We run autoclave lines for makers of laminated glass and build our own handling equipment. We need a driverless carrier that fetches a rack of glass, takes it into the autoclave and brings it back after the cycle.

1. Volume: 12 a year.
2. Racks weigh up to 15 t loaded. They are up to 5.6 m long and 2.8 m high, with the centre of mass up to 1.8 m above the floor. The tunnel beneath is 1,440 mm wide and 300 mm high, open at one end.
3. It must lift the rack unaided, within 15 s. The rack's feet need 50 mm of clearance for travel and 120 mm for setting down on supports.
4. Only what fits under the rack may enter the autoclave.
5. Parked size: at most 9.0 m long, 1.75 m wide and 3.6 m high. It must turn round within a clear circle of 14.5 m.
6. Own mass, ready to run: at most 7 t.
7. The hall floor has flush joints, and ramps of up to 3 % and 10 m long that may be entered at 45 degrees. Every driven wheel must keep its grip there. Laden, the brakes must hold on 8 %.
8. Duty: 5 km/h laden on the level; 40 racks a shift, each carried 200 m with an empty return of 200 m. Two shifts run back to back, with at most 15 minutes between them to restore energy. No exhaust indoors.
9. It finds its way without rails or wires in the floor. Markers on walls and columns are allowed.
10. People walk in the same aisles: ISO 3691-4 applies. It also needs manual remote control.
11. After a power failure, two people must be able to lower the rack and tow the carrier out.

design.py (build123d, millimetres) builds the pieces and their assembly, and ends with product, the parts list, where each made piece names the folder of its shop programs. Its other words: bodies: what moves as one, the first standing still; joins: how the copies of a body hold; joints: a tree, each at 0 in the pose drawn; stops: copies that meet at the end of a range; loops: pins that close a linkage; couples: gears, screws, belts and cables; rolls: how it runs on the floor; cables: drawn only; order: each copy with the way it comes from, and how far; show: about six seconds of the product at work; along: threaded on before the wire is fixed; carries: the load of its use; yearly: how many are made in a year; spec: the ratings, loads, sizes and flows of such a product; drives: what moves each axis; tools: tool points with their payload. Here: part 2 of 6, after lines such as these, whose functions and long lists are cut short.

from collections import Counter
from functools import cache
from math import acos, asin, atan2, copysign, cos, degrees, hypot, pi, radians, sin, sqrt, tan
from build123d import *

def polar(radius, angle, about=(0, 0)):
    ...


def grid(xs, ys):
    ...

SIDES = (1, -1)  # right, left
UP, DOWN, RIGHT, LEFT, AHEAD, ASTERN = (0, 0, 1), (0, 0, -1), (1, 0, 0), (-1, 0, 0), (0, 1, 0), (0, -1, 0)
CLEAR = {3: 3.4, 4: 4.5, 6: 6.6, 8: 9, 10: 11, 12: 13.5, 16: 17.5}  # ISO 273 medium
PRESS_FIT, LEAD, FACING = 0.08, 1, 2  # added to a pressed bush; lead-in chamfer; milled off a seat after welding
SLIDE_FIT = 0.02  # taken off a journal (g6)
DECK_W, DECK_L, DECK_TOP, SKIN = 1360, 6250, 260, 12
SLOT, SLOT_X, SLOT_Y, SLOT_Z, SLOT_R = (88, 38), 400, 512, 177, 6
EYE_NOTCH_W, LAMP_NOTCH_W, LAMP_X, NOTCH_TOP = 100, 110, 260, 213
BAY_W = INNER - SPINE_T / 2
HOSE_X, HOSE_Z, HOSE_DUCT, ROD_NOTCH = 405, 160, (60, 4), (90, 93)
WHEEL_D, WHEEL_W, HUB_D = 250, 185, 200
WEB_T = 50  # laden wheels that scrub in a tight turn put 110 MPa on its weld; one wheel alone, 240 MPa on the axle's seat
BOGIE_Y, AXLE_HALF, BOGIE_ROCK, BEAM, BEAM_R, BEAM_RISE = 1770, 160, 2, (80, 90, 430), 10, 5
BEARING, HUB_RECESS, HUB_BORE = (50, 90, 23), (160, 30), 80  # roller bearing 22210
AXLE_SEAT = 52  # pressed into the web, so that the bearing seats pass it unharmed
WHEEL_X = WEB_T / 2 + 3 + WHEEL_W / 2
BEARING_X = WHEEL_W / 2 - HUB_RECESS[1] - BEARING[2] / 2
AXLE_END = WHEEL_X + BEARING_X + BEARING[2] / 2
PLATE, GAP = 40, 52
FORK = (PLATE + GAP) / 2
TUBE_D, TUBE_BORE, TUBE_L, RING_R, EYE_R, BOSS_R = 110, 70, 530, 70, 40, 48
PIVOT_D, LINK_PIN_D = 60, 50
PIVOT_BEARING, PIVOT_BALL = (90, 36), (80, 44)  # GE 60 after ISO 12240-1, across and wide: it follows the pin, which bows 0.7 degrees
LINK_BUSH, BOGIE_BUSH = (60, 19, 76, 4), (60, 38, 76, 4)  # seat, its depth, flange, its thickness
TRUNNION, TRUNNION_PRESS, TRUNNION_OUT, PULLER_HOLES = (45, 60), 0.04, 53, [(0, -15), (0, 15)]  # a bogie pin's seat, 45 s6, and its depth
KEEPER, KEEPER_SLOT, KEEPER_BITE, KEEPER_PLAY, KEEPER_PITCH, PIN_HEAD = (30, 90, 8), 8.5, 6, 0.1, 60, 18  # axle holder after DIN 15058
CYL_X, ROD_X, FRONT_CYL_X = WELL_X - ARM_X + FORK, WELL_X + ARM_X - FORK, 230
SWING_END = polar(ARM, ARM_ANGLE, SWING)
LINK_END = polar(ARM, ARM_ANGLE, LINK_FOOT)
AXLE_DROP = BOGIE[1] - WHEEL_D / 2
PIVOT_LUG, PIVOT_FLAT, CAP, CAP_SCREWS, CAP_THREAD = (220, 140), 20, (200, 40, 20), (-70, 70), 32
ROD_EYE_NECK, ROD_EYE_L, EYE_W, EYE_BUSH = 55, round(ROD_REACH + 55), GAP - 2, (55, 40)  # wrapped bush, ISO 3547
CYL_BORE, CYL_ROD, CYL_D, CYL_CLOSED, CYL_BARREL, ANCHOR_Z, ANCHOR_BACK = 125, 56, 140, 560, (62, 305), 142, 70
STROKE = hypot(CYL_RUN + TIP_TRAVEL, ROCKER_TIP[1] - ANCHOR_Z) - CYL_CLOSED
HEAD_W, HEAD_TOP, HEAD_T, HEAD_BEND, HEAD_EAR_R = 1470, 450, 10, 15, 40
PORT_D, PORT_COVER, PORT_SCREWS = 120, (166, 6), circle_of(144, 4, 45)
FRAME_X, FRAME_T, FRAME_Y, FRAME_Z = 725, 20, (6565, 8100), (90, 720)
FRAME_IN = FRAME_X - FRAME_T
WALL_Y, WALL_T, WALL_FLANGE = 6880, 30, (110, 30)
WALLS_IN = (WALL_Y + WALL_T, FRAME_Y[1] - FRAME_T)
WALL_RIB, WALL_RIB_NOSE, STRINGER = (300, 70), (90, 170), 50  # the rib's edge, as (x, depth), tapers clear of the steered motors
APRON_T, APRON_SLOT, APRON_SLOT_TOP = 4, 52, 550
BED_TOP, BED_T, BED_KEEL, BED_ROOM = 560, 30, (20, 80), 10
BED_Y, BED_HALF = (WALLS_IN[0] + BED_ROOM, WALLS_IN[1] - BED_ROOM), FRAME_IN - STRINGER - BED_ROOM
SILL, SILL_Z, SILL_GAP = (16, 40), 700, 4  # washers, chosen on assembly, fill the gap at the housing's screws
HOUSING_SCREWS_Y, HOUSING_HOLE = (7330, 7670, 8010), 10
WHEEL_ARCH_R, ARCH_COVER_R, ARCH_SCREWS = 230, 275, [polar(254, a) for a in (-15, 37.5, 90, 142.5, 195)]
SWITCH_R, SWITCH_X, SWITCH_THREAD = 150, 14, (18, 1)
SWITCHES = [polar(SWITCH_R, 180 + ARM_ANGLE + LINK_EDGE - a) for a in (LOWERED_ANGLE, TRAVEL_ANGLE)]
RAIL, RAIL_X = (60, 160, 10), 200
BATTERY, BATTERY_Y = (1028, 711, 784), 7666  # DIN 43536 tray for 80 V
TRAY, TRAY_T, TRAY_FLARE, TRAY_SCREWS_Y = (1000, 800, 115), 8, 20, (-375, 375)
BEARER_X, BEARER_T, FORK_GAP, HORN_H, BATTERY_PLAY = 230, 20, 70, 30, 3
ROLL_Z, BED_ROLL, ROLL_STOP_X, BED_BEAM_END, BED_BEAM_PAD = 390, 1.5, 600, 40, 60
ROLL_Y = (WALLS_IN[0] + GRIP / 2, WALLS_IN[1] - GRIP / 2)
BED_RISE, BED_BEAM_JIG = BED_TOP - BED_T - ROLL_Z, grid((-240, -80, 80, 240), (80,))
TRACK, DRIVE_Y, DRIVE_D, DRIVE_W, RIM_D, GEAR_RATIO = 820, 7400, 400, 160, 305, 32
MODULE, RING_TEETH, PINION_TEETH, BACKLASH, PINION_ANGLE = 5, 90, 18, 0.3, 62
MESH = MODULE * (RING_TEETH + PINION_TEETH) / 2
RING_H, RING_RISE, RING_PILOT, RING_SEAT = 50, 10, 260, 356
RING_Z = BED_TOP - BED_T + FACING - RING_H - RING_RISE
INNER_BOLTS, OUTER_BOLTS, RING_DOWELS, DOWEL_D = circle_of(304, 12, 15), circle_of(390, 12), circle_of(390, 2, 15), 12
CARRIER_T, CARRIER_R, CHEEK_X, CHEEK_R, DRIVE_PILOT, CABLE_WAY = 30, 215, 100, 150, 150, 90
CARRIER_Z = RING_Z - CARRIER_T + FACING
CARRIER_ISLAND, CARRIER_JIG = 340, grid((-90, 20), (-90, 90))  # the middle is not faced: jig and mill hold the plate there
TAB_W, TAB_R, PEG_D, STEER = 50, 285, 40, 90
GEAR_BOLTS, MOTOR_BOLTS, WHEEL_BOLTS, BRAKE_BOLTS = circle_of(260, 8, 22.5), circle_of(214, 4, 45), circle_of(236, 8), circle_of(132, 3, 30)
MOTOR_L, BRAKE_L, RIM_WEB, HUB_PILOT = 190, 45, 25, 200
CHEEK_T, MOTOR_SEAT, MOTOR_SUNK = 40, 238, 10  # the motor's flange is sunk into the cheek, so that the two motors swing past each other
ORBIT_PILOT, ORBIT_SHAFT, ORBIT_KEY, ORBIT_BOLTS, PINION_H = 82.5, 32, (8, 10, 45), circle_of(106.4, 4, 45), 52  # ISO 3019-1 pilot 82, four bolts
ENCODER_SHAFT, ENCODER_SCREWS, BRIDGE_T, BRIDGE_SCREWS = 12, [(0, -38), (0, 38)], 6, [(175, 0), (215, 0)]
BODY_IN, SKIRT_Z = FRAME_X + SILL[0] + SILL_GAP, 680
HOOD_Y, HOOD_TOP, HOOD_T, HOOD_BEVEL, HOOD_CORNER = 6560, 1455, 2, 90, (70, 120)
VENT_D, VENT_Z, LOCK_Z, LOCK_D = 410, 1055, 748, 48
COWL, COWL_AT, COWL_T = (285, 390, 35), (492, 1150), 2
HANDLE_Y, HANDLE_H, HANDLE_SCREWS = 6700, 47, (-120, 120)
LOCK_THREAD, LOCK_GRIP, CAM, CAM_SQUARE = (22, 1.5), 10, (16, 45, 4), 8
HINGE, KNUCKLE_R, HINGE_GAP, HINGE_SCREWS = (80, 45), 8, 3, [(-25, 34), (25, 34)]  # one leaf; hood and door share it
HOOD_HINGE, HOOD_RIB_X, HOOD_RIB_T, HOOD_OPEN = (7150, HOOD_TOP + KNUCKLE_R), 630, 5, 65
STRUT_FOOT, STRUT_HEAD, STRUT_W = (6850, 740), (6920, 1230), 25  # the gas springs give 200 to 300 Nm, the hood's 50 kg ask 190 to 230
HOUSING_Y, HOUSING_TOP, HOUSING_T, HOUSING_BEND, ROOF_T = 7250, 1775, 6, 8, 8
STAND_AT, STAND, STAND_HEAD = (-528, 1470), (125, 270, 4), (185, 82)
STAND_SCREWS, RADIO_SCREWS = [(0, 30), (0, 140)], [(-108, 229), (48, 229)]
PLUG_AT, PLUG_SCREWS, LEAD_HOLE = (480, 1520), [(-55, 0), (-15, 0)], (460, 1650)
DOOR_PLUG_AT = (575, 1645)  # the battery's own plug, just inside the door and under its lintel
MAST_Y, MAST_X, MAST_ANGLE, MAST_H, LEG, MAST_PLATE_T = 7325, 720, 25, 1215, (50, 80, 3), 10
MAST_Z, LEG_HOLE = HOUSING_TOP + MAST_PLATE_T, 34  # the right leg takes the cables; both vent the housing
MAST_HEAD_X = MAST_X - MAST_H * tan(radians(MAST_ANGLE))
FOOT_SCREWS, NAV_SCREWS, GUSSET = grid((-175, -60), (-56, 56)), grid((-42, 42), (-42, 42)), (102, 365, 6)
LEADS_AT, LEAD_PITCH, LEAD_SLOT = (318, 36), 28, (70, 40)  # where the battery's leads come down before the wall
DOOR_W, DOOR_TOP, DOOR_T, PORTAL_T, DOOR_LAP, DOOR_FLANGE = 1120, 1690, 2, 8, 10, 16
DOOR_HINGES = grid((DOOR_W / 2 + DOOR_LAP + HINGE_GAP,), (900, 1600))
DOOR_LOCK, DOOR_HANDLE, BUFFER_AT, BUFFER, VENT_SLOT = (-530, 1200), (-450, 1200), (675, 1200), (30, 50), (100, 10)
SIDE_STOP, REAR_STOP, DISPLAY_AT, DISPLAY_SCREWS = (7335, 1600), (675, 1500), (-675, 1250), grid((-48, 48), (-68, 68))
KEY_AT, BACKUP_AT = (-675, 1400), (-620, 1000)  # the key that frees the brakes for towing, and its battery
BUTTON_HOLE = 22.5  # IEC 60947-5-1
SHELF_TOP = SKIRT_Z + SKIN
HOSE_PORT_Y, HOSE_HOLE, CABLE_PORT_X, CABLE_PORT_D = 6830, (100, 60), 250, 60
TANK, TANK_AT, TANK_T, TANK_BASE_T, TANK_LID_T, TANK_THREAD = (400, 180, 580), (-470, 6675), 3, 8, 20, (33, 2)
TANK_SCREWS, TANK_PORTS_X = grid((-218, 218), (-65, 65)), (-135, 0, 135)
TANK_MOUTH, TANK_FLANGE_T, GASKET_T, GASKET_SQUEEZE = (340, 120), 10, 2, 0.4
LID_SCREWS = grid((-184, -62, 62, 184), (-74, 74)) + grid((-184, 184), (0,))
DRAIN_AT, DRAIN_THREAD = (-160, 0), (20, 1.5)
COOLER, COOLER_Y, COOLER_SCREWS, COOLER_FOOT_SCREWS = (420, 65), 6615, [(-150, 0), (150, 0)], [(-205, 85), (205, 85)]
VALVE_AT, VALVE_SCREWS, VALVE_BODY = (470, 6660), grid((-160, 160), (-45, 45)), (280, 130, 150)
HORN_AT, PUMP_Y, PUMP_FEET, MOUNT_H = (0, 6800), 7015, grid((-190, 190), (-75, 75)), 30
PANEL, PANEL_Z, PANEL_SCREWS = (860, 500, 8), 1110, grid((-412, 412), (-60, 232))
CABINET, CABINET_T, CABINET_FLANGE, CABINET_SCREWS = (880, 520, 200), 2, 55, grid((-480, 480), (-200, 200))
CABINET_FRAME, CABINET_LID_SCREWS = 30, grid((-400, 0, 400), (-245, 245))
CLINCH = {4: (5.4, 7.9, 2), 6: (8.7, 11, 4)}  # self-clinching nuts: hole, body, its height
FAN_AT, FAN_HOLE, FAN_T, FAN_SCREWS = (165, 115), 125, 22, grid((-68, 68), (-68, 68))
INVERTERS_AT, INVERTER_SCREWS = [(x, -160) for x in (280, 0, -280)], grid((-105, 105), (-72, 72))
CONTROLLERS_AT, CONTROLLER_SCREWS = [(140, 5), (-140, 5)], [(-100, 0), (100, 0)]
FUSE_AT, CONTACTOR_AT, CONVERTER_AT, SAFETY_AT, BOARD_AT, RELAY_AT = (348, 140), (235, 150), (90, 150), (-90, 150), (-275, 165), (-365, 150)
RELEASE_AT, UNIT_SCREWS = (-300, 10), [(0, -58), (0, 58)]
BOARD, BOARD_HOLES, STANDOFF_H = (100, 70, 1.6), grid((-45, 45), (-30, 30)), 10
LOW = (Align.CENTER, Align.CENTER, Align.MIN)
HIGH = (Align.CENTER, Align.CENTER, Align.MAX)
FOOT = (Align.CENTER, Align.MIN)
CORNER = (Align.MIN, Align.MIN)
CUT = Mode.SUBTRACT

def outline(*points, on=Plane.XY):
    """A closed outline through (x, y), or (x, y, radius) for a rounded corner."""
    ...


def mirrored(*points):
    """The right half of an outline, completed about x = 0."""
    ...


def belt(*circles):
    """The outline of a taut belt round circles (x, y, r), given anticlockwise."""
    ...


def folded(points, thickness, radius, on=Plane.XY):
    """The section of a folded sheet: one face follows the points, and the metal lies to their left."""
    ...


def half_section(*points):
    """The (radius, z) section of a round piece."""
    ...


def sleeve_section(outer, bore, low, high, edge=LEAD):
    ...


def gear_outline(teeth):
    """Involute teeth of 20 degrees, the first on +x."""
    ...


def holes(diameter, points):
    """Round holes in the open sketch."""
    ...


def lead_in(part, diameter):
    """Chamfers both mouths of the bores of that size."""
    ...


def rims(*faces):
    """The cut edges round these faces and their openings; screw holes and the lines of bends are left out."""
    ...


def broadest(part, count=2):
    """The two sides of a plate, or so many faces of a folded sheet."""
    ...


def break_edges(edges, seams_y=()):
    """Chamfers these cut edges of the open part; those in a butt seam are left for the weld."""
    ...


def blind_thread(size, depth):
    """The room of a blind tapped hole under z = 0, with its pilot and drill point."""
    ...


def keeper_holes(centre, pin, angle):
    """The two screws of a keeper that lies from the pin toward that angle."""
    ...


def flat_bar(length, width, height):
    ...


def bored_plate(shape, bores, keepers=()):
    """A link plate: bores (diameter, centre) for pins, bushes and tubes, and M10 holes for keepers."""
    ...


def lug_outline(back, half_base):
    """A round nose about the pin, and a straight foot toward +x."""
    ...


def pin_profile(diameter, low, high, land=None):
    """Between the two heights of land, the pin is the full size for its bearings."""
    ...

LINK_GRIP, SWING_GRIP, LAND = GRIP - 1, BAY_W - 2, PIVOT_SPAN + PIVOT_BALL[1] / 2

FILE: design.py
ROCKER_PIN_HALF, ROCKER_FLAT_FROM = BAY_W / 2 - 1, BAY_W / 2 - PLATE - 0.3


def make_rocker_pin():
    with BuildPart() as pin:
        revolve(half_section(*pin_profile(PIVOT_D, -ROCKER_PIN_HALF, ROCKER_PIN_HALF, (-LAND, LAND))), Axis.Z)
        with Locations(*[(PIVOT_FLAT + PIVOT_D / 2, 0, s * (ROCKER_FLAT_FROM + PLATE)) for s in SIDES]):
            Box(PIVOT_D, PIVOT_D, 2 * PLATE, mode=CUT)  # the caps bear on these flats
    return pin.part


def make_keeper():
    with BuildPart() as keeper:
        with BuildSketch():
            RectangleRounded(*KEEPER[:2], 4)
            holes(CLEAR[10], [(0, s * KEEPER_PITCH / 2) for s in SIDES])
        extrude(amount=KEEPER[2])
    return keeper.part


BEAM_SEAT, BEAM_VENT = TRUNNION[1] + 6, 4
BEAM_VENT_Z = BEAM[2] / 2 - BEAM_SEAT + 3


def make_bogie_beam():
    with BuildPart() as beam:
        with BuildSketch(), Locations((0, BEAM_RISE)):
            RectangleRounded(*BEAM[:2], BEAM_R)
        extrude(amount=BEAM[2] / 2, both=True)
        for s in SIDES:
            with Locations((0, 0, s * BEAM[2] / 2)):
                Cylinder(TRUNNION[0] / 2, 2 * BEAM_SEAT, mode=CUT)
        with BuildSketch(Plane.XZ), Locations(*[(0, s * BEAM_VENT_Z) for s in SIDES]):
            Circle(BEAM_VENT / 2)  # the air leaves here as the pins go in
        extrude(amount=BEAM[1], mode=CUT)
        chamfer(beam.edges().filter_by(GeomType.CIRCLE).filter_by(lambda e: e.radius > BEAM_R + 1 and abs(e.center().Z) > BEAM[2] / 2 - 1), LEAD)
    return beam.part


def make_bogie_web():
    with BuildPart() as web:
        with BuildSketch():
            add(belt((-AXLE_HALF, -AXLE_DROP, 58), (AXLE_HALF, -AXLE_DROP, 58), (55, 15, 25), (-55, 15, 25)))
            with Locations((0, BEAM_RISE - BEAM[1] / 2)):
                RectangleRounded(BEAM[0] + 1, 2 * BEAM[1], BEAM_R, align=FOOT, mode=CUT)
            holes(AXLE_SEAT, [(s * AXLE_HALF, -AXLE_DROP) for s in SIDES])
        extrude(amount=WEB_T / 2, both=True)
        lead_in(web, AXLE_SEAT)
    return web.part


AXLE_THREAD, JOURNAL_R, AXLE_SEAT_R = 32, (BEARING[0] - SLIDE_FIT) / 2, (AXLE_SEAT + 0.06) / 2  # 50 g6, so that a wheel slides off; 52 s6
AXLE_STEP = [(AXLE_SEAT_R, WEB_T / 2 - 3), (JOURNAL_R, WEB_T / 2 - 0.5)]


def make_axle():
    half = AXLE_END - 1
    end = [*AXLE_STEP, (JOURNAL_R, half - 2), (JOURNAL_R - LEAD, half), (0, half)]
    with BuildPart() as axle:
        revolve(half_section(*end, *[(r, -z) for r, z in reversed(end)]), Axis.Z)
        with Locations(Plane.XY.offset(half), Plane.YX.offset(half)):
            add(blind_thread(16, AXLE_THREAD), mode=CUT)
    return axle.part


def sleeve(outer, bore, low, high, edge=LEAD):
    with BuildPart() as part:
        revolve(sleeve_section(outer, bore, low, high, edge), Axis.Z)
    return part.part


def make_web_spacer():
    return sleeve(60, BEARING[0] + 0.5, WEB_T / 2, WHEEL_X - BEARING_X - BEARING[2] / 2, 0.5)


def make_bearing_spacer():
    return sleeve(60, BEARING[0] + 0.5, BEARING[2] / 2 - BEARING_X, BEARING_X - BEARING[2] / 2, 0.5)


def make_axle_washer():
    return sleeve(60, CLEAR[16], 0, 10, 0.5)


def make_wheel_hub():
    half, seat, r, recess = WHEEL_W / 2, (BEARING[1] - 0.03) / 2, HUB_D / 2, HUB_RECESS[0] / 2  # 90 N7
    mouth, shoulder = half - HUB_RECESS[1], BEARING_X - BEARING[2] / 2
    end = [(HUB_BORE / 2, shoulder), (seat, shoulder), (seat, mouth - LEAD), (seat + LEAD, mouth), (recess, mouth), (recess, half - LEAD), (recess + LEAD, half), (r - LEAD, half), (r, half - LEAD)]
    with BuildPart() as hub:
        revolve(half_section(*end, *[(x, -z) for x, z in reversed(end)]), Axis.Z)
    return hub.part


# ---------------------------------------------------------------- tractor frame

NOSE_Y = HOOD_Y + HOOD_T
AXLE_Z = DRIVE_D / 2


def make_frame_side():
    """About the drive axle."""
    (front, rear), (low, top) = FRAME_Y, FRAME_Z
    corners = [(front, low, 40), (rear, low), (rear, top), (front, top)]
    port = (SWING_END[0] - DRIVE_Y, SWING_END[1] - AXLE_Z)
    with BuildPart() as side:
        with BuildSketch():
            add(outline(*[(p[0] - DRIVE_Y, p[1] - AXLE_Z, *p[2:]) for p in corners]))
            Circle(WHEEL_ARCH_R, mode=CUT)
            Rectangle(2 * WHEEL_ARCH_R, AXLE_Z, align=(Align.CENTER, Align.MAX), mode=CUT)
            holes(PORT_D, [port])
            holes(8, ARCH_SCREWS + [(port[0] + x, port[1] + y) for x, y in PORT_SCREWS])
        extrude(amount=FRAME_T / 2, both=True)
        break_edges(rims(*broadest(side)))
    return side.part


def make_arch_cover():
    with BuildPart() as cover:
        with BuildSketch():
            Circle(ARCH_COVER_R)
            with Locations((0, FRAME_Z[0] - AXLE_Z)):
                Rectangle(2 * ARCH_COVER_R, ARCH_COVER_R, align=(Align.CENTER, Align.MAX), mode=CUT)
            holes(CLEAR[8], ARCH_SCREWS)
        extrude(amount=PORT_COVER[1])
        break_edges(rims(*broadest(cover)))
    return cover.part


def make_front_wall():
    with BuildPart() as wall:
        with BuildSketch():
            Rectangle(2 * FRAME_IN, SHELF_TOP - FRAME_Z[0], align=FOOT)
        extrude(amount=WALL_T)
    return wall.part


def make_wall_flange():
    """It leads the lower links' pull from the front wall's foot into the frame's sides."""
    return flat_bar(2 * FRAME_IN, *WALL_FLANGE)


def make_wall_rib():
    """It backs the front wall behind the lower links; the bed's front fork stands on its nose."""
    with BuildPart() as plate:
        extrude(outline(*mirrored((FRAME_IN, 0), (FRAME_IN, WALL_RIB[1]), (*WALL_RIB, 100), (*WALL_RIB_NOSE, 40))), PLATE / 2, both=True)
    return plate.part


def make_frame_stringer():
    """It keeps the frame square when the wheels pull sideways."""
    return flat_bar(WALLS_IN[1] - WALLS_IN[0], STRINGER, STRINGER)


def make_apron():
    """The flat front that the crosshead rises past; the swing arms come up in its slots behind the crosshead."""
    with BuildPart() as apron:
        with BuildSketch():
            Rectangle(2 * FRAME_IN, SKIRT_Z - HEAD_TOP, align=FOOT)
            with Locations(*[(s * (ROD_X + k * FORK), 0) for s in SIDES for k in SIDES]):
                RectangleRounded(APRON_SLOT, 2 * (APRON_SLOT_TOP - HEAD_TOP), SLOT_R, mode=CUT)
        extrude(amount=-APRON_T)
        break_edges(rims(*broadest(apron)))
    return apron.part


def make_rear_wall():
    """It is notched for a tow bar, as the tail is: this end stays outside the autoclave."""
    with BuildPart() as wall:
        with BuildSketch():
            Rectangle(2 * FRAME_IN, FRAME_Z[1] - FRAME_Z[0], align=FOOT)
            RectangleRounded(EYE_NOTCH_W, 2 * (NOTCH_TOP - FRAME_Z[0]), SLOT_R, mode=CUT)
        extrude(amount=FRAME_T)
        break_edges(edge for edge in rims(*broadest(wall)) if abs(edge.center().X) < FRAME_IN - 1)  # not its welded sides
    return wall.part


PINION_AT = polar(MESH, 180 + PINION_ANGLE)
BED_PUMP_FEET = [(x - TRACK / 2, PUMP_Y - DRIVE_Y + y) for x, y in PUMP_FEET if x > 0]
BED_ORBIT_BOLTS = [(PINION_AT[0] + x, PINION_AT[1] + y) for x, y in ORBIT_BOLTS]


def bed_blank():
    """The right half of the tractor's bed, about its steering axis; the left is the same blank turned over."""
    with BuildPart() as bed:
        with BuildSketch():
            with Locations((-TRACK / 2, BED_Y[0] - DRIVE_Y)):
                Rectangle(BED_HALF, BED_Y[1] - BED_Y[0], align=CORNER)
            holes(RING_PILOT, [(0, 0)])
            holes(CLEAR[16], INNER_BOLTS)
            holes(ORBIT_PILOT, [PINION_AT])
            holes(12, BED_ORBIT_BOLTS)
            holes(8, BRIDGE_SCREWS + BED_PUMP_FEET)
        extrude(amount=BED_T / 2, both=True)
        lead_in(bed, ORBIT_PILOT)
    return bed.part


def bed_plate(underside):
    """With the slewing ring's seat, which is flat to 0.1."""
    with BuildPart() as bed:
        add(bed_blank())
        with Locations((0, 0, underside * BED_T / 2)):
            Cylinder(RING_SEAT / 2, 2 * FACING, mode=CUT)
        lead_in(bed, RING_PILOT)
    return bed.part


def make_bed_plate():
    return bed_plate(-1)


def make_left_bed_plate():
    return bed_plate(1)


def make_bed_keel():
    return flat_bar(ROLL_Y[1] - ROLL_Y[0] - PLATE, *BED_KEEL)


def make_bed_beam():
    """About the pin that the bed rolls on; its flat ends come down on the roll stops."""
    heel = (ROLL_STOP_X - BED_BEAM_PAD, BED_RISE - BED_BEAM_END)
    angle = degrees(atan2(heel[1], heel[0]) - acos(BOSS_R / hypot(*heel)))
    with BuildSketch() as shape:
        with BuildLine():
            Polyline(*mirrored(polar(BOSS_R, angle), heel, (ROLL_STOP_X, heel[1]), (ROLL_STOP_X, BED_RISE)))
            CenterArc((0, 0), BOSS_R, 180 - angle, 180 + 2 * angle)
        make_face()
        holes(CLEAR[12], BED_BEAM_JIG)
    return bored_plate(shape.sketch, [(LINK_BUSH[0], (0, 0))])


def make_steering_stop():
    with BuildPart() as peg:
        Cylinder(PEG_D / 2, BED_TOP - BED_T - CARRIER_Z, align=LOW)
    return peg.part


def shifted(points, by):
    return [(by[0] + x, by[1] + y) for x, y in points]


def make_hood_shelf():
    """Carries tank, cooler, valves and horn; y counts from its front edge."""
    screws = shifted(TANK_SCREWS, TANK_AT) + shifted(COOLER_FOOT_SCREWS, (0, COOLER_Y)) + shifted(VALVE_SCREWS, VALVE_AT) + [HORN_AT]
    with BuildPart() as shelf:
        with BuildSketch():
            Rectangle(2 * FRAME_IN, WALL_Y - NOSE_Y, align=FOOT)
            with Locations(*[(s * HOSE_X, HOSE_PORT_Y - NOSE_Y) for s in SIDES]):
                SlotOverall(*HOSE_HOLE, mode=CUT)
            holes(CABLE_PORT_D, [(CABLE_PORT_X, HOSE_PORT_Y - NOSE_Y)])
            holes(50, shifted([DRAIN_AT], (TANK_AT[0], TANK_AT[1] - NOSE_Y)))  # a socket reaches the tank's drain from below
            holes(8, shifted(screws, (0, -NOSE_Y)))
        extrude(amount=SKIN)
    return shelf.part


SILL_Y = (NOSE_Y + 7, FRAME_Y[1] - 15)


def make_sill():
    with BuildPart() as sill:
        with BuildSketch():
            Rectangle(SILL_Y[1] - SILL_Y[0], SILL[1], align=(Align.MIN, Align.CENTER))
            holes(8, [(y - SILL_Y[0], 0) for y in HOUSING_SCREWS_Y])
        extrude(amount=SILL[0] / 2, both=True)
    return sill.part


LOCK_TAB_T = LOCK_GRIP - HOOD_T


def make_lock_tab():
    """The lock's cam turns down behind it."""
    with BuildPart() as tab:
        extrude(outline(*mirrored((30, SHELF_TOP - LOCK_Z), (30, -20, 10))), -LOCK_TAB_T, dir=UP)
    return tab.part


def make_spring_lug():
    with BuildPart() as lug:
        with BuildSketch():
            add(outline(*mirrored((30, SHELF_TOP - STRUT_FOOT[1]), (20, 20, 15))))
            holes(8, [(0, 0)])
        extrude(amount=SKIN / 2, both=True)
    return lug.part


def make_upper_lug():
    return bored_plate(lug_outline(WALL_Y - SWING_END[0], 100), [(LINK_BUSH[0], (0, 0))])


def make_lower_lug():
    return bored_plate(lug_outline(WALL_Y - LINK_END[0], 70), [(LINK_PIN_D, (0, 0))], [keeper_holes((0, 0), LINK_PIN_D, 0)])


def make_switch_plate():
    """Holds the two switches that see the right lower link."""
    back = WALL_Y - LINK_END[0]
    with BuildPart() as plate:
        with BuildSketch():
            low, high = SWITCHES[0][1] - 22, SWITCHES[1][1] + 22
            add(outline((back, low), (back, high), (-SWITCH_R - 15, high, 15), (-SWITCH_R - 15, low, 15)))
            holes(SWITCH_THREAD[0], SWITCHES)
        extrude(amount=SKIN / 2, both=True)
    return plate.part


def make_battery_rail():
    width, height, wall = RAIL
    with BuildPart() as rail:
        with BuildSketch(Plane.YZ):
            RectangleRounded(width, height, 1.5 * wall)
            RectangleRounded(width - 2 * wall, height - 2 * wall, wall / 2, mode=CUT)
        extrude(amount=TRAY[1] / 2, both=True)
        with Locations(*[(y, 0, height / 2) for y in TRAY_SCREWS_Y]):
            Hole(10 / 2, wall + 1)
    return rail.part


def make_battery_tray():
    """Its flared sides centre the battery as it is set down."""
    half, flare = TRAY[0] / 2, TRAY[2] * tan(radians(TRAY_FLARE))
    with BuildPart() as tray:
        extrude(folded([(-half - flare, TRAY[2]), (-half, 0), (half, 0), (half + flare, TRAY[2])], TRAY_T, 10, Plane.XZ), TRAY[1] / 2, both=True)
        with Locations(*[(s * RAIL_X, y, TRAY_T) for s in SIDES for y in TRAY_SCREWS_Y]):
            Hole(CLEAR[10] / 2)
    return tray.part


def make_battery_bearer():
    """A truck's forks go in beside it, lift the battery over its horns, and draw it out through the door."""
    end, seat, top = TRAY[1] / 2 - 8, BATTERY[1] / 2 + BATTERY_PLAY, FORK_GAP + HORN_H
    with BuildPart() as bearer:
        extrude(outline(*mirrored((seat, FORK_GAP), (seat, FORK_GAP + 10), (seat + 12, top), (end, top, 8), (end, 0))), BEARER_T / 2, both=True)
    return bearer.part


# ---------------------------------------------------------------- wheel carriers; +x is inboard

STALK_D, STALK_SPIGOT, GUSSET_T = 30, 20, 20


def carrier_blank():
    with BuildPart() as plate:
        with BuildSketch():
            Circle(CARRIER_R)
            add(outline((0, -TAB_W / 2), (0, TAB_W / 2), (-TAB_R, TAB_W / 2, 5), (-TAB_R, -TAB_W / 2, 5)))  # meets the steering stops
            with Locations((CHEEK_X + 2, 0)):
                RectangleRounded(CABLE_WAY + 10, CABLE_WAY, 20, mode=CUT)
            holes(CLEAR[16], OUTER_BOLTS)
            holes(DOWEL_D, RING_DOWELS)
            holes(CLEAR[6], CARRIER_JIG)
            holes(STALK_SPIGOT, [(0, 0)])
        extrude(amount=CARRIER_T)
    return plate.part


def make_carrier_plate():
    """With the slewing ring's seat, which is flat to 0.1."""
    with BuildPart() as plate:
        add(carrier_blank())
        with BuildSketch(Plane.XY.offset(CARRIER_T)):
            Circle(TAB_R + 5)
            Circle(CARRIER_ISLAND / 2, mode=CUT)
        extrude(amount=-FACING, mode=CUT)
    return plate.part


def make_carrier_cheek():
    top = CARRIER_Z - AXLE_Z
    with BuildPart() as cheek:
        with BuildSketch():
            Circle(CHEEK_R)
            Rectangle(2 * CHEEK_R, top, align=FOOT)
            with Locations((0, top)):
                RectangleRounded(CABLE_WAY, 130, 20, mode=CUT)
            holes(DRIVE_PILOT, [(0, 0)])
            holes(CLEAR[12], GEAR_BOLTS)
            holes(10, MOTOR_BOLTS)
        extrude(amount=CHEEK_T)
        drill(MOTOR_SEAT, [(0, 0)], CHEEK_T, MOTOR_SUNK)
        lead_in(cheek, DRIVE_PILOT)
    return cheek.part


def make_carrier_gusset():
    with BuildPart() as gusset:
        extrude(outline((CHEEK_X, 0), (-CHEEK_X, 0), (-CHEEK_X, -20), (CHEEK_X, -75)), GUSSET_T / 2, both=True)
    return gusset.part


STALK_TOP = BED_TOP + BRIDGE_T + 40 - RING_Z


def make_encoder_stalk():
    spigot, shaft, shoulder = (STALK_SPIGOT + 0.04) / 2, (ENCODER_SHAFT - 0.02) / 2, BED_TOP - 5 - RING_Z
    with BuildPart() as stalk:
        revolve(half_section((0, -25), (spigot - 0.5, -25), (spigot, -23), (spigot, FACING), (STALK_D / 2, FACING), (STALK_D / 2, shoulder - LEAD), (STALK_D / 2 - LEAD, shoulder), (shaft, shoulder), (shaft, STALK_TOP - LEAD), (shaft - LEAD, STALK_TOP), (0, STALK_TOP)), Axis.Z)
    return stalk.part

def make_encoder_bridge():
    """It reaches in from outboard, and leaves the ring's other half to the cables."""
    with BuildPart() as bridge:
        with BuildSketch():
            SlotCenterPoint((BRIDGE_SCREWS[1][0] / 2, 0), BRIDGE_SCREWS[1], 48)
            Circle(48)
            holes(ENCODER_SHAFT + 8, [(0, 0)])
            holes(CLEAR[8], BRIDGE_SCREWS)
            holes(4, ENCODER_SCREWS)
        extrude(amount=BRIDGE_T)
    return bridge.part


def make_drive_rim():
    half, r, wall, bore = DRIVE_W / 2, RIM_D / 2, RIM_D / 2 - 15, HUB_PILOT / 2
    with BuildPart() as rim:
        revolve(half_section((wall + LEAD, -half), (r - LEAD, -half), (r, 3 - half), (r, half - 3), (r - LEAD, half), (wall + LEAD, half), (wall, half - LEAD), (wall, 0), (bore + LEAD, 0), (bore, -LEAD), (bore, -RIM_WEB), (wall, -RIM_WEB), (wall, LEAD - half)), Axis.Z)
        with Locations(*WHEEL_BOLTS):
            Hole(CLEAR[12] / 2, RIM_WEB)
    return rim.part


KEYWAY_TO = ORBIT_SHAFT / 2 + 3.3  # DIN 6885


def make_steering_pinion():
    with BuildPart() as pinion:
        with BuildSketch():
            add(gear_outline(PINION_TEETH))
            Circle(ORBIT_SHAFT / 2, mode=CUT)
        extrude(amount=PINION_H)
        lead_in(pinion, ORBIT_SHAFT)
        Box(KEYWAY_TO, ORBIT_KEY[1], PINION_H, align=(Align.MIN, Align.CENTER, Align.MIN), mode=CUT)
    return pinion.part


def make_pinion_washer():
    return sleeve(45, CLEAR[8], 0, 6, 0.5)


# ---------------------------------------------------------------- hood, housing and mast

HOOD_HALF, HOOD_L = BODY_IN + HOOD_T, HOOD_HINGE[0] - HINGE_GAP - NOSE_Y
CORNER_Z = HOOD_TOP - HOOD_CORNER[1]
CREASE_Z = HOOD_TOP - HOOD_BEVEL


def hood_half_width(z):
    return HOOD_HALF - HOOD_CORNER[0] * (z - CORNER_Z) / HOOD_CORNER[1]


def hood_shell_blank():
    """Sides, chamfered corners and top in one sheet; y counts from its front edge."""
    slant, cut_back = hypot(*HOOD_CORNER), HOOD_BEVEL + 0.5
    section = mirrored((HOOD_HALF, SKIRT_Z), (HOOD_HALF, CORNER_Z), (hood_half_width(HOOD_TOP), HOOD_TOP))
    with BuildPart() as shell:
        extrude(folded(section, HOOD_T, HOOD_T, Plane.XZ), HOOD_L, dir=(0, 1, 0))
        for s in SIDES:  # the front edge follows the bevel of the hood's front
            up = Vector(-s * HOOD_CORNER[0], 0, HOOD_CORNER[1]) / slant
            corner = Plane((s * HOOD_HALF, 0, CORNER_Z), up, up.cross(Vector(0, 1, 0)))
            rise = slant * (CREASE_Z - 3.5 - CORNER_Z) / HOOD_CORNER[1]
            extrude(outline((rise, 0), (slant - 4, cut_back), (slant + 20, cut_back), (slant + 20, 0), on=corner), 20, both=True, mode=CUT)
        with BuildSketch(Plane.XY.offset(HOOD_TOP)):
            Rectangle(2 * hood_half_width(HOOD_TOP) - 10, cut_back, align=FOOT)
            with Locations(*[(x, HANDLE_Y - NOSE_Y) for x in HANDLE_SCREWS], *[(s * HOOD_RIB_X + x, HOOD_HINGE[0] - y - NOSE_Y) for s in SIDES for x, y in HINGE_SCREWS]):
                Circle(CLEAR[6] / 2)
        extrude(amount=-HOOD_T, mode=CUT)
    return shell.part


def make_hood_shell():
    """Its rear and lower edges are free; the front one is welded."""
    with BuildPart() as shell:
        add(hood_shell_blank())
        free = shell.edges().group_by(Axis.Y)[-1] + shell.edges().group_by(Axis.Z)[0]
        break_edges(edge for edge in free if abs(edge.length - HOOD_T) > 0.01)
    return shell.part


def make_hood_rib():
    """About the gas spring's pin; it leads that force along the hood's top to a hinge."""
    front, rear, top = HOOD_Y + HOOD_BEVEL + 10 - STRUT_HEAD[0], HOOD_HINGE[0] - 10 - STRUT_HEAD[0], HOOD_TOP - HOOD_T - STRUT_HEAD[1]
    with BuildPart() as plate:
        with BuildSketch():
            add(outline((front, top), (front, top - 25, 10), (-120, top - 40, 40), (-20, -25, 20), (25, -25, 20), (rear, top - 40, 10), (rear, top)))
            holes(8.4, [(0, 0)])
        extrude(amount=HOOD_RIB_T / 2, both=True)
    return plate.part


def make_hood_arch():
    """The fixed rear of the hood, which bears its hinges and passes the battery's leads; y counts from the hinges."""
    top, length = HOOD_TOP - HOOD_T, HOUSING_Y - HOOD_HINGE[0]
    section = mirrored((BODY_IN, PORTAL_Z), (BODY_IN, top - HOOD_CORNER[1]), (BODY_IN - HOOD_CORNER[0], top))
    with BuildPart() as arch:
        extrude(folded(section, HOUSING_T, HOUSING_BEND, Plane.XZ), length, dir=AHEAD)
        with BuildSketch(Plane.XY.offset(top)):
            with Locations(*[(s * HOOD_RIB_X + x, y) for s in SIDES for x, y in HINGE_SCREWS]):
                Circle(6 / 2)
            with Locations((LEADS_AT[0], length - LEADS_AT[1])):
                SlotOverall(*LEAD_SLOT)
        extrude(amount=-HOUSING_T, mode=CUT)
    return arch.part


def vent_openings():
    """The cooler's round outlet, parted by bars."""
    r = VENT_D / 2
    with BuildSketch() as vent:
        add(outline((-r, -r), (-135, -r), (-160, r), (-r, r)))
        add(outline((-90, -35), (-57, -35), (-72, r), (-105, r)))
        add(outline((-78, -r), (-45, -r), (-55, -62), (-88, -62)))
        add(outline((5, 45), (r, 65), (r, r), (0, r)))
        add(outline((10, -38), (r, -25), (r, 10), (10, -3)))
        add(outline((18, -r), (r, -r), (r, -55), (14, -75)))
        Circle(r, mode=Mode.INTERSECT)
    return vent.sketch


def hood_front_blank():
    slant = HOOD_BEVEL * sqrt(2)
    knee, brow = hood_half_width(CREASE_Z - 3), hood_half_width(HOOD_TOP)
    bevel = Plane((0, 0, CREASE_Z), (1, 0, 0), (0, -1, 1))
    with BuildPart() as front:
        extrude(folded([(HOOD_BEVEL, HOOD_TOP), (0, CREASE_Z), (0, SKIRT_Z)], HOOD_T, HOOD_T, Plane.YZ), HOOD_HALF, both=True)
        for s in SIDES:
            extrude(outline((s * HOOD_HALF, CORNER_Z), (s * HOOD_HALF, HOOD_TOP), (s * knee, HOOD_TOP), (s * knee, CREASE_Z - 3), on=Plane.XZ), 2 * HOOD_BEVEL, both=True, mode=CUT)
            extrude(outline((s * knee, 3), (s * knee, slant), (s * brow, slant), on=bevel), 2 * HOOD_T, both=True, mode=CUT)
        with BuildSketch(Plane.XZ):
            with Locations((0, VENT_Z)):
                add(vent_openings())
            with Locations((0, LOCK_Z)):
                Circle(BUTTON_HOLE / 2)
            with Locations(COWL_AT), GridLocations(0, 45, 1, 7):  # the air inlet, behind the cowl
                SlotOverall(COWL[0] - 60, 25)
        extrude(amount=-HOOD_T, mode=CUT)
    return front.part


def make_hood_front():
    with BuildPart() as front:
        add(hood_front_blank())
        break_edges(rims(*broadest(front, 4), *front.faces().filter_by(GeomType.CYLINDER).sort_by(Axis.Z)[-2:]))
    return front.part


def cowl_blank():
    """Open below; it stands on z = 0."""
    half, tall, deep = COWL[0] / 2, COWL[1] / 2, COWL[2]
    with BuildPart() as cowl:
        extrude(folded([(half, 0), (half, deep), (-half, deep), (-half, 0)], COWL_T, COWL_T, Plane.XZ.offset(tall)), 2 * tall - 2 * COWL_T - 1, dir=(0, 1, 0))
        extrude(folded([(tall, 0), (tall, deep), (tall - 20, deep)], COWL_T, COWL_T, Plane.YZ), half - 2 * COWL_T - 1, both=True)
        with BuildSketch(Plane.XY.offset(deep)), Locations((45, tall - 35)):
            SlotOverall(150, 12)
        extrude(amount=-COWL_T, mode=CUT)
    return cowl.part


def make_inlet_cowl():
    with BuildPart() as cowl:
        add(cowl_blank())
        slot = [edge for side in broadest(cowl) for edge in side.inner_wires()[0].edges()]
        break_edges(edge for edge in [*cowl.edges().group_by(Axis.Y)[0], *slot] if abs(edge.length - COWL_T) > 0.01)
    return cowl.part


HOUSING_HALF, HOUSING_L = BODY_IN + HOUSING_T, FRAME_Y[1] - HOUSING_Y
RETURN = 200  # the sides are butt-welded on here, and ground flush
EAVES_Z, PORTAL_Z = HOUSING_TOP - ROOF_T, FRAME_Z[1]
WALL_HOLE, WALL_SLOT, RADIO_HOLE, BEACON_HOLE, LEAD_BORE = (-163, 1405), (130, 50), (STAND_AT[0] + 100, STAND_AT[1] + RADIO_SCREWS[0][1]), (85, 0), 16


def make_housing_shell():
    """The front with its two rounded corners; y counts from its front face."""
    tapped = shifted(PANEL_SCREWS + CABINET_SCREWS, (0, PANEL_Z)) + shifted(STAND_SCREWS + RADIO_SCREWS, STAND_AT) + shifted(PLUG_SCREWS, PLUG_AT)
    tapped += shifted(UNIT_SCREWS, BACKUP_AT)
    section = [(-HOUSING_HALF, RETURN), (-HOUSING_HALF, 0), (HOUSING_HALF, 0), (HOUSING_HALF, RETURN)]
    with BuildPart() as shell:
        extrude(folded(section, HOUSING_T, HOUSING_BEND, Plane.XY.offset(SKIRT_Z)), EAVES_Z - SKIRT_Z, dir=(0, 0, 1))
        with Locations((0, 0, PORTAL_Z)):
            Box(2 * HOUSING_HALF, 60, 100, align=HIGH, mode=CUT)  # the front stands on the frame's sides
        with BuildSketch(Plane.XZ):
            with Locations(*tapped):
                Circle(6 / 2)
            with Locations(WALL_HOLE):
                SlotOverall(*WALL_SLOT)
            with Locations(LEAD_HOLE):
                SlotOverall(*LEAD_SLOT)
            with Locations(RADIO_HOLE):
                Circle(LEAD_BORE / 2)
        extrude(amount=-HOUSING_T, mode=CUT)
        with BuildSketch(Plane.YZ):
            with Locations((HOUSING_SCREWS_Y[0] - HOUSING_Y, SILL_Z)):
                Circle(HOUSING_HOLE / 2)
            with Locations((SIDE_STOP[0] - HOUSING_Y, SIDE_STOP[1])):
                Circle(BUTTON_HOLE / 2)
        extrude(amount=HOUSING_HALF, both=True, mode=CUT)
    return shell.part


def make_housing_side():
    with BuildPart() as side:
        with BuildSketch():
            Rectangle(HOUSING_L - RETURN, EAVES_Z - SKIRT_Z, align=CORNER)
            holes(HOUSING_HOLE, [(y - HOUSING_Y - RETURN, SILL_Z - SKIRT_Z) for y in HOUSING_SCREWS_Y[1:]])
        extrude(amount=HOUSING_T / 2, both=True)
        break_edges(edge for edge in rims(*broadest(side)) if edge.center().X > 0.01)  # not its butt seam
    return side.part


def make_roof():
    with BuildPart() as roof:
        with BuildSketch():
            add(outline(*mirrored((HOUSING_HALF, 0, HOUSING_T + HOUSING_BEND), (HOUSING_HALF, HOUSING_L))))
            for s in SIDES:
                holes(8, [(s * (MAST_X + x), MAST_Y - HOUSING_Y + y) for x, y in FOOT_SCREWS])
                holes(LEG_HOLE, [(s * MAST_X, MAST_Y - HOUSING_Y)])
        extrude(amount=ROOF_T)
        break_edges(roof.faces().sort_by(Axis.Z)[-1].outer_wire().edges())
    return roof.part


def make_door_frame():
    with BuildPart() as frame:
        with BuildSketch():
            add(outline(*mirrored((DOOR_W / 2, DOOR_TOP, 30), (DOOR_W / 2, PORTAL_Z), (BODY_IN, PORTAL_Z), (BODY_IN, EAVES_Z))))
            holes(6, [(x + out, z + up) for x, z in DOOR_HINGES for up, out in HINGE_SCREWS])
            holes(8, [BUFFER_AT])
            with Locations((0, EAVES_Z - 20)), GridLocations(120, 0, 11, 1):  # the battery's heat leaves under the roof
                SlotOverall(*VENT_SLOT, mode=CUT)
            holes(BUTTON_HOLE, [(s * REAR_STOP[0], REAR_STOP[1]) for s in SIDES] + [KEY_AT])
            holes(6, shifted(DISPLAY_SCREWS, DISPLAY_AT) + shifted(PLUG_SCREWS, (-DOOR_PLUG_AT[0], DOOR_PLUG_AT[1])))
            holes(30, [DISPLAY_AT])
        extrude(amount=-PORTAL_T)
        break_edges(rims(*broadest(frame)))
    return frame.part


def door_blank():
    low, top = PORTAL_Z + 4, DOOR_TOP + 2 * DOOR_LAP
    with BuildPart() as door:
        extrude(folded([(low, DOOR_FLANGE), (low, 0), (top, 0), (top, DOOR_FLANGE)], DOOR_T, DOOR_T, Plane.YZ), DOOR_W / 2 + DOOR_LAP, both=True)
        with BuildSketch():
            with Locations(*[(x - out, z + up) for x, z in DOOR_HINGES for up, out in HINGE_SCREWS], *shifted(grid((0,), HANDLE_SCREWS), DOOR_HANDLE)):
                Circle(CLEAR[6] / 2)
            with Locations(DOOR_LOCK):
                Circle(BUTTON_HOLE / 2)
            with Locations((0, DOOR_TOP - 90), (0, PORTAL_Z + 110)), GridLocations(120, 25, 8, 6):
                SlotOverall(*VENT_SLOT)
        extrude(amount=DOOR_T, mode=CUT)
    return door.part


def make_battery_door():
    """Its slots let the battery's heat out."""
    with BuildPart() as door:
        add(door_blank())
        sides, lips = door.edges().group_by(Axis.X), door.edges().group_by(Axis.Z)[-1]
        slots = [edge for edge in rims(*broadest(door)) if edge.length < VENT_SLOT[0]]
        break_edges(edge for edge in [*sides[0], *sides[-1], *lips, *slots] if abs(edge.length - DOOR_T) > 0.01)
    return door.part


def make_radio_stand():
    half, top = STAND[0] / 2, STAND[1]
    with BuildPart() as stand:
        with BuildSketch():
            add(outline((-half, 0), (half, 0), (half, top, 15), (half - STAND_HEAD[0], top, 8), (half - STAND_HEAD[0], top - STAND_HEAD[1], 8), (-half, top - STAND_HEAD[1], 8)))
            holes(CLEAR[6], STAND_SCREWS + RADIO_SCREWS)
        extrude(amount=STAND[2])
    return stand.part


LEG_L = MAST_H / cos(radians(MAST_ANGLE))


def make_mast_leg():
    """Along z, with parallel mitres."""
    width, depth, wall = LEG
    rise = width * tan(radians(MAST_ANGLE))
    with BuildPart() as leg:
        with BuildSketch(Plane.XY.offset(-width)):
            RectangleRounded(width, depth, 2 * wall)
            RectangleRounded(width - 2 * wall, depth - 2 * wall, wall, mode=CUT)
        extrude(amount=LEG_L + 2 * width)
        extrude(outline((-width, rise), (width, -rise), (width, LEG_L - rise), (-width, LEG_L + rise), on=Plane.XZ), depth, both=True, mode=Mode.INTERSECT)
    return leg.part


def make_mast_foot():
    with BuildPart() as foot:
        with BuildSketch():
            with Locations((HOUSING_HALF - MAST_X, 0)):
                RectangleRounded(230, 146, 10, align=(Align.MAX, Align.CENTER))
            holes(CLEAR[8], FOOT_SCREWS)
            holes(LEG_HOLE, [(0, 0)])
        extrude(amount=MAST_PLATE_T / 2, both=True)
    return foot.part


def make_mast_gusset():
    with BuildPart() as gusset:
        extrude(outline((0, 0), (-GUSSET[1] * tan(radians(MAST_ANGLE)), GUSSET[1]), (-GUSSET[1] * tan(radians(MAST_ANGLE)) - 8, GUSSET[1] - 4), (-GUSSET[0], 0)), GUSSET[2] / 2, both=True)
        break_edges(gusset.edges().sort_by(SortBy.LENGTH)[-4:-2])  # its free side
    return gusset.part


def make_mast_head():
    with BuildPart() as head:
        with BuildSketch():
            RectangleRounded(2 * MAST_HEAD_X + 70, 130, 20)
            holes(LEG_HOLE, [(s * MAST_HEAD_X, 0) for s in SIDES])
            holes(CLEAR[6], NAV_SCREWS)
            holes(12, [(0, 0)])
            holes(LEAD_BORE, [BEACON_HOLE])
        extrude(amount=MAST_PLATE_T)
        break_edges(edge for side in broadest(head) for edge in side.outer_wire().edges())
    return head.part


# ---------------------------------------------------------------- tank, cooler stand and cabinet


def make_tank_base():
    with BuildPart() as base:
        with BuildSketch():
            RectangleRounded(TANK[0] + 66, TANK[1] + 16, 10)
            holes(CLEAR[8], TANK_SCREWS)
            holes(DRAIN_THREAD[0], [DRAIN_AT])
        extrude(amount=TANK_BASE_T)
    return base.part


def make_tank_wall():
    """Two of these close the tank's four sides."""
    x, y = TANK[0] / 2, TANK[1] / 2
    with BuildPart() as wall:
        extrude(folded([(-x, -y), (x, -y), (x, y - TANK_T)], TANK_T, TANK_T), TANK[2], dir=(0, 0, 1))
    return wall.part


def tank_top(thickness, screw_holes, mouth=True):
    with BuildPart() as plate:
        with BuildSketch():
            RectangleRounded(TANK[0] + 8, TANK[1] + 8, 8)
            holes(screw_holes, LID_SCREWS)
            if mouth:
                RectangleRounded(*TANK_MOUTH, 15, mode=CUT)
            else:
                holes(TANK_THREAD[0], [(x, 0) for x in TANK_PORTS_X])
        extrude(amount=thickness)
    return plate.part


def make_tank_flange():
    """The tank is cleaned through it, after welding and in service."""
    return tank_top(TANK_FLANGE_T, 6)


def make_tank_gasket():
    return tank_top(GASKET_T, CLEAR[6])


def make_tank_lid():
    return tank_top(TANK_LID_T, CLEAR[6], mouth=False)


COOLER_Z, COOLER_STAND_T = VENT_Z - COOLER[0] / 2, 4


def make_cooler_stand():
    high = COOLER_Z - SHELF_TOP - COOLER_STAND_T
    with BuildPart() as stand:
        extrude(folded([(-30, high), (40, high), (40, 0), (110, 0)], COOLER_STAND_T, 5, Plane.YZ), COOLER[0] / 2 + 15, both=True)
        with Locations(*[(x, y, high + COOLER_STAND_T) for x, y in COOLER_SCREWS + COOLER_FOOT_SCREWS]):
            Hole(CLEAR[8] / 2)
    return stand.part


PANEL_TAPPED = [p for at in INVERTERS_AT for p in shifted(INVERTER_SCREWS, at)] + [p for at in CONTROLLERS_AT for p in shifted(CONTROLLER_SCREWS, at)]
PANEL_TAPPED += [p for at in (FUSE_AT, CONTACTOR_AT, CONVERTER_AT, SAFETY_AT, RELAY_AT, RELEASE_AT) for p in shifted(UNIT_SCREWS, at)]


def make_mounting_plate():
    """Carries the electrics."""
    with BuildPart() as plate:
        with BuildSketch():
            RectangleRounded(*PANEL[:2], 8)
            holes(CLEAR[6], PANEL_SCREWS)
            holes(6, PANEL_TAPPED)
            holes(3, shifted(BOARD_HOLES, BOARD_AT))
        extrude(amount=PANEL[2])
    return plate.part


def make_cabinet_cover():
    """It stays on the wall, and carries the lid and the fan."""
    half, deep = CABINET[0] / 2, CABINET[2]
    section = [(-half - CABINET_FLANGE, 0), (-half + CABINET_T, 0), (-half + CABINET_T, deep - CABINET_T), (half - CABINET_T, deep - CABINET_T), (half - CABINET_T, 0), (half + CABINET_FLANGE, 0)]
    with BuildPart() as cover:
        extrude(folded(section, CABINET_T, CABINET_T, Plane.XZ), CABINET[1] / 2, both=True)
        with Locations(*[(x, y, CABINET_T) for x, y in CABINET_SCREWS]):
            Hole(CLEAR[6] / 2)
        with BuildSketch(Plane.XY.offset(deep)):
            RectangleRounded(CABINET[0] - 2 * CABINET_FRAME, CABINET[1] - 2 * CABINET_FRAME, 10)
            with Locations(*CABINET_LID_SCREWS):
                Circle(CLINCH[6][0] / 2)
        extrude(amount=-CABINET_T, mode=CUT)
        with BuildSketch(Plane.YZ.offset(half)), Locations(FAN_AT):
            RectangleRounded(FAN_HOLE, FAN_HOLE, 4)
            with Locations(*FAN_SCREWS):
                Circle(CLINCH[4][0] / 2)
        extrude(amount=-CABINET_T, mode=CUT)
    return cover.part


def make_cabinet_lid():
    """With the hood up it slides out to the right, behind the hoses."""
    with BuildPart() as lid:
        with BuildSketch():
            RectangleRounded(CABINET[0] - 10, CABINET[1], 8)
            holes(CLEAR[6], CABINET_LID_SCREWS)
        extrude(amount=CABINET_T)
    return lid.part


CABLE_GAP, TOP_HOLE = 65, (WALL_HOLE[0], 37)


def make_cabinet_end():
    """The floor stops short of the wall: the cables come up there, and the fan's air leaves past the inverters' fins."""
    with BuildPart() as end:
        extrude(outline(*mirrored((CABINET[0] / 2, CABLE_GAP), (CABINET[0] / 2, CABINET[2], 2 * CABINET_T))), CABINET_T / 2, both=True)
    return end.part


def make_cabinet_top():
    with BuildPart() as top:
        with BuildSketch():
            add(outline(*mirrored((CABINET[0] / 2, 0), (CABINET[0] / 2, CABINET[2], 2 * CABINET_T))))
            with Locations(TOP_HOLE):
                SlotOverall(*WALL_SLOT, mode=CUT)
            with Locations(LEADS_AT):
                SlotOverall(*LEAD_SLOT, mode=CUT)
        extrude(amount=-CABINET_T)
    return top.part


def make_relay_board():
    with BuildPart() as board:
        with BuildSketch():
            Rectangle(*BOARD[:2])
            holes(3.2, BOARD_HOLES)
        extrude(amount=BOARD[2])
    return board.part


# ---------------------------------------------------------------- bought parts

CAP_HEADS = {3: (5.5, 2.5), 4: (7, 3), 6: (10, 5), 8: (13, 6), 10: (16, 8), 12: (18, 10), 16: (24, 14)}  # ISO 4762: head, key
BUTTON_HEADS = {6: (10.5, 3.3, 4), 8: (14, 4.4, 5), 10: (17.5, 5.5, 6)}  # ISO 7380: head, its height, key
SUNK_KEYS = {6: 4, 8: 5, 12: 8}  # ISO 10642


def socket_screw(section, top, key, depth):
    with BuildPart() as screw:
        revolve(section, Axis.Z)
        with BuildSketch(Plane.XY.offset(top)):
            RegularPolygon(key / 2, 6, major_radius=False)
        extrude(amount=-depth, mode=CUT)
    return screw.part


@cache
def make_cap_screw(d, length):
    head, key = CAP_HEADS[d]
    return socket_screw(half_section((0, -length), (d / 2, -length), (d / 2, 0), (head / 2, 0), (head / 2, d), (0, d)), d, key, d / 2)


@cache
def make_button_screw(d, length):
    head, high, key = BUTTON_HEADS[d]
    return socket_screw(half_section((0, -length), (d / 2, -length), (d / 2, 0), (head / 2, 0), (head / 2, 0.35 * high), (0.65 * key, high), (0, high)), high, key, high / 2)


@cache
def make_sunk_screw(d, length):
    return socket_screw(half_section((0, -length), (d / 2, -length), (d / 2, -0.62 * d), (1.12 * d, 0), (0, 0)), 0, SUNK_KEYS[d], 0.4 * d)


@cache
def make_set_screw(d, length):
    return socket_screw(half_section((0, -length), (d / 2, -length), (d / 2, 0), (0, 0)), 0, d / 2, d / 2)


def stepped(*steps, bore=0):
    """A round body from steps (diameter, from z, to z)."""
    with BuildPart() as body:
        revolve(half_section((bore / 2, steps[0][1]), *[(d / 2, z) for d, low, high in steps for z in (low, high)], (bore / 2, steps[-1][2])), Axis.Z)
    return body.part


def hexagon(flats, low, high):
    with BuildPart() as body:
        with BuildSketch(Plane.XY.offset(low)):
            RegularPolygon(flats / 2, 6, major_radius=False)
        extrude(amount=high - low)
    return body.part


def drill(diameter, points, z, depth):
    """Holes from the plane z, down or (with a negative depth) up, in the open part."""
    with Locations(*[(x, y, z - depth / 2) for x, y in points]):
        Cylinder(diameter / 2, abs(depth), mode=CUT)


POWER, PHASES, TRUNK, SIGNAL, THIN, HOSE, MAIN_HOSE, SUCTION = 14, 18, 10, 6, 5, 14, 18, 30  # cables and hoses, across


def ports(way, d, **places):
    """Where leads of that size leave a unit: {name: (place, way, size)}."""
    return {name: (at, way, d) for name, at in places.items()}


def port_rows(name, way, d, y, xs, zs):
    return {f"{name} {k}": ((x, y, z), way, d) for k, (x, z) in enumerate(grid(xs, zs))}


def sockets(leads):
    """A socket with a keyway at each port of the open part."""
    for at, way, d in leads.values():
        with BuildSketch(Plane(at, z_dir=way).offset(-2)) as socket:
            Circle(d / 2 + 3.5)
            Circle(d / 2 + 0.5, mode=CUT)
            Rectangle(2, d / 2 + 2, align=FOOT, mode=CUT)
        extrude(socket.sketch, amount=10, dir=way)


def make_nut(d, flats, high):
    with BuildPart() as nut:
        add(hexagon(flats, 0, high))
        Hole(d / 2)
    return nut.part


def make_dowel():
    return stepped((DOWEL_D, 0, 40), bore=7)


def make_shim(bore, outside, thickness):
    return stepped((outside, 0, thickness), bore=bore)


def make_grease_nipple():
    with BuildPart() as nipple:
        add(stepped((10, -6, 0), (5, 0, 8), (6.5, 8, 11)))
        add(hexagon(11, 0, 4))
    return nipple.part


def make_standoff():
    with BuildPart() as standoff:
        add(hexagon(5.5, 0, STANDOFF_H))
        Cylinder(1.5, 6, align=HIGH)
        drill(3, [(0, 0)], STANDOFF_H, 7)
    return standoff.part


def make_load_tyre():
    return sleeve(WHEEL_D, HUB_D, -WHEEL_W / 2, WHEEL_W / 2, 3)


def make_drive_tyre():
    return sleeve(DRIVE_D, RIM_D, -DRIVE_W / 2, DRIVE_W / 2, 5)


def make_bearing_inner():
    return sleeve(70, BEARING[0], -BEARING[2] / 2, BEARING[2] / 2)


def make_bearing_outer():
    return sleeve(BEARING[1], 70.1, -BEARING[2] / 2, BEARING[2] / 2)


def make_pivot_ball():
    with BuildPart() as ball:
        Sphere(PIVOT_BALL[0] / 2)
        Box(PIVOT_BEARING[0], PIVOT_BEARING[0], PIVOT_BALL[1], mode=Mode.INTERSECT)
        Hole(PIVOT_D / 2)
    return ball.part


def make_pivot_race():
    with BuildPart() as race:
        add(sleeve(PIVOT_BEARING[0], PIVOT_D, -PIVOT_BEARING[1] / 2, PIVOT_BEARING[1] / 2))
        Sphere((PIVOT_BALL[0] + 0.1) / 2, mode=CUT)
    return race.part


def eye(neck_to, neck_w):
    """An eye of 50 on the y axis, with its neck along +z."""
    with BuildPart() as part:
        with BuildSketch(Plane.XZ):
            Circle(EYE_R)
            Rectangle(neck_w, neck_to, align=FOOT)
            Circle(LINK_PIN_D / 2, mode=CUT)
        extrude(amount=EYE_W / 2, both=True)
    return part.part


PISTON, VALVE_Z, VALVE_OUT = (120, 170), 160, CYL_D / 2 + 45
CYLINDER_PORTS = port_rows("port", AHEAD, HOSE, VALVE_OUT, (-16, 16), (VALVE_Z - 28, VALVE_Z + 28))


def make_cylinder_barrel():
    with BuildPart() as barrel:
        add(eye(CYL_BARREL[0], 70))
        add(stepped((CYL_D, *CYL_BARREL)))
        with Locations((0, VALVE_OUT - 30, VALVE_Z)):
            Box(64, 60, 100)  # the load-holding valve
        sockets(CYLINDER_PORTS)
        drill(CYL_BORE, [(0, 0)], PISTON[1] + STROKE, PISTON[1] + STROKE - PISTON[0])
        drill(CYL_ROD, [(0, 0)], CYL_BARREL[1], CYL_BARREL[1] - PISTON[1])
    return barrel.part


def make_cylinder_rod():
    with BuildPart() as rod:
        add(stepped((CYL_BORE - 0.1, *PISTON), (CYL_ROD - 0.1, PISTON[1], CYL_CLOSED - 115)))
        with Locations(Location((0, 0, CYL_CLOSED), (180, 0, 0))):
            add(eye(115, CYL_ROD - 4))
    return rod.part


def make_eye_bush():
    return stepped((EYE_BUSH[0], -EYE_BUSH[1] / 2, EYE_BUSH[1] / 2), bore=LINK_PIN_D)
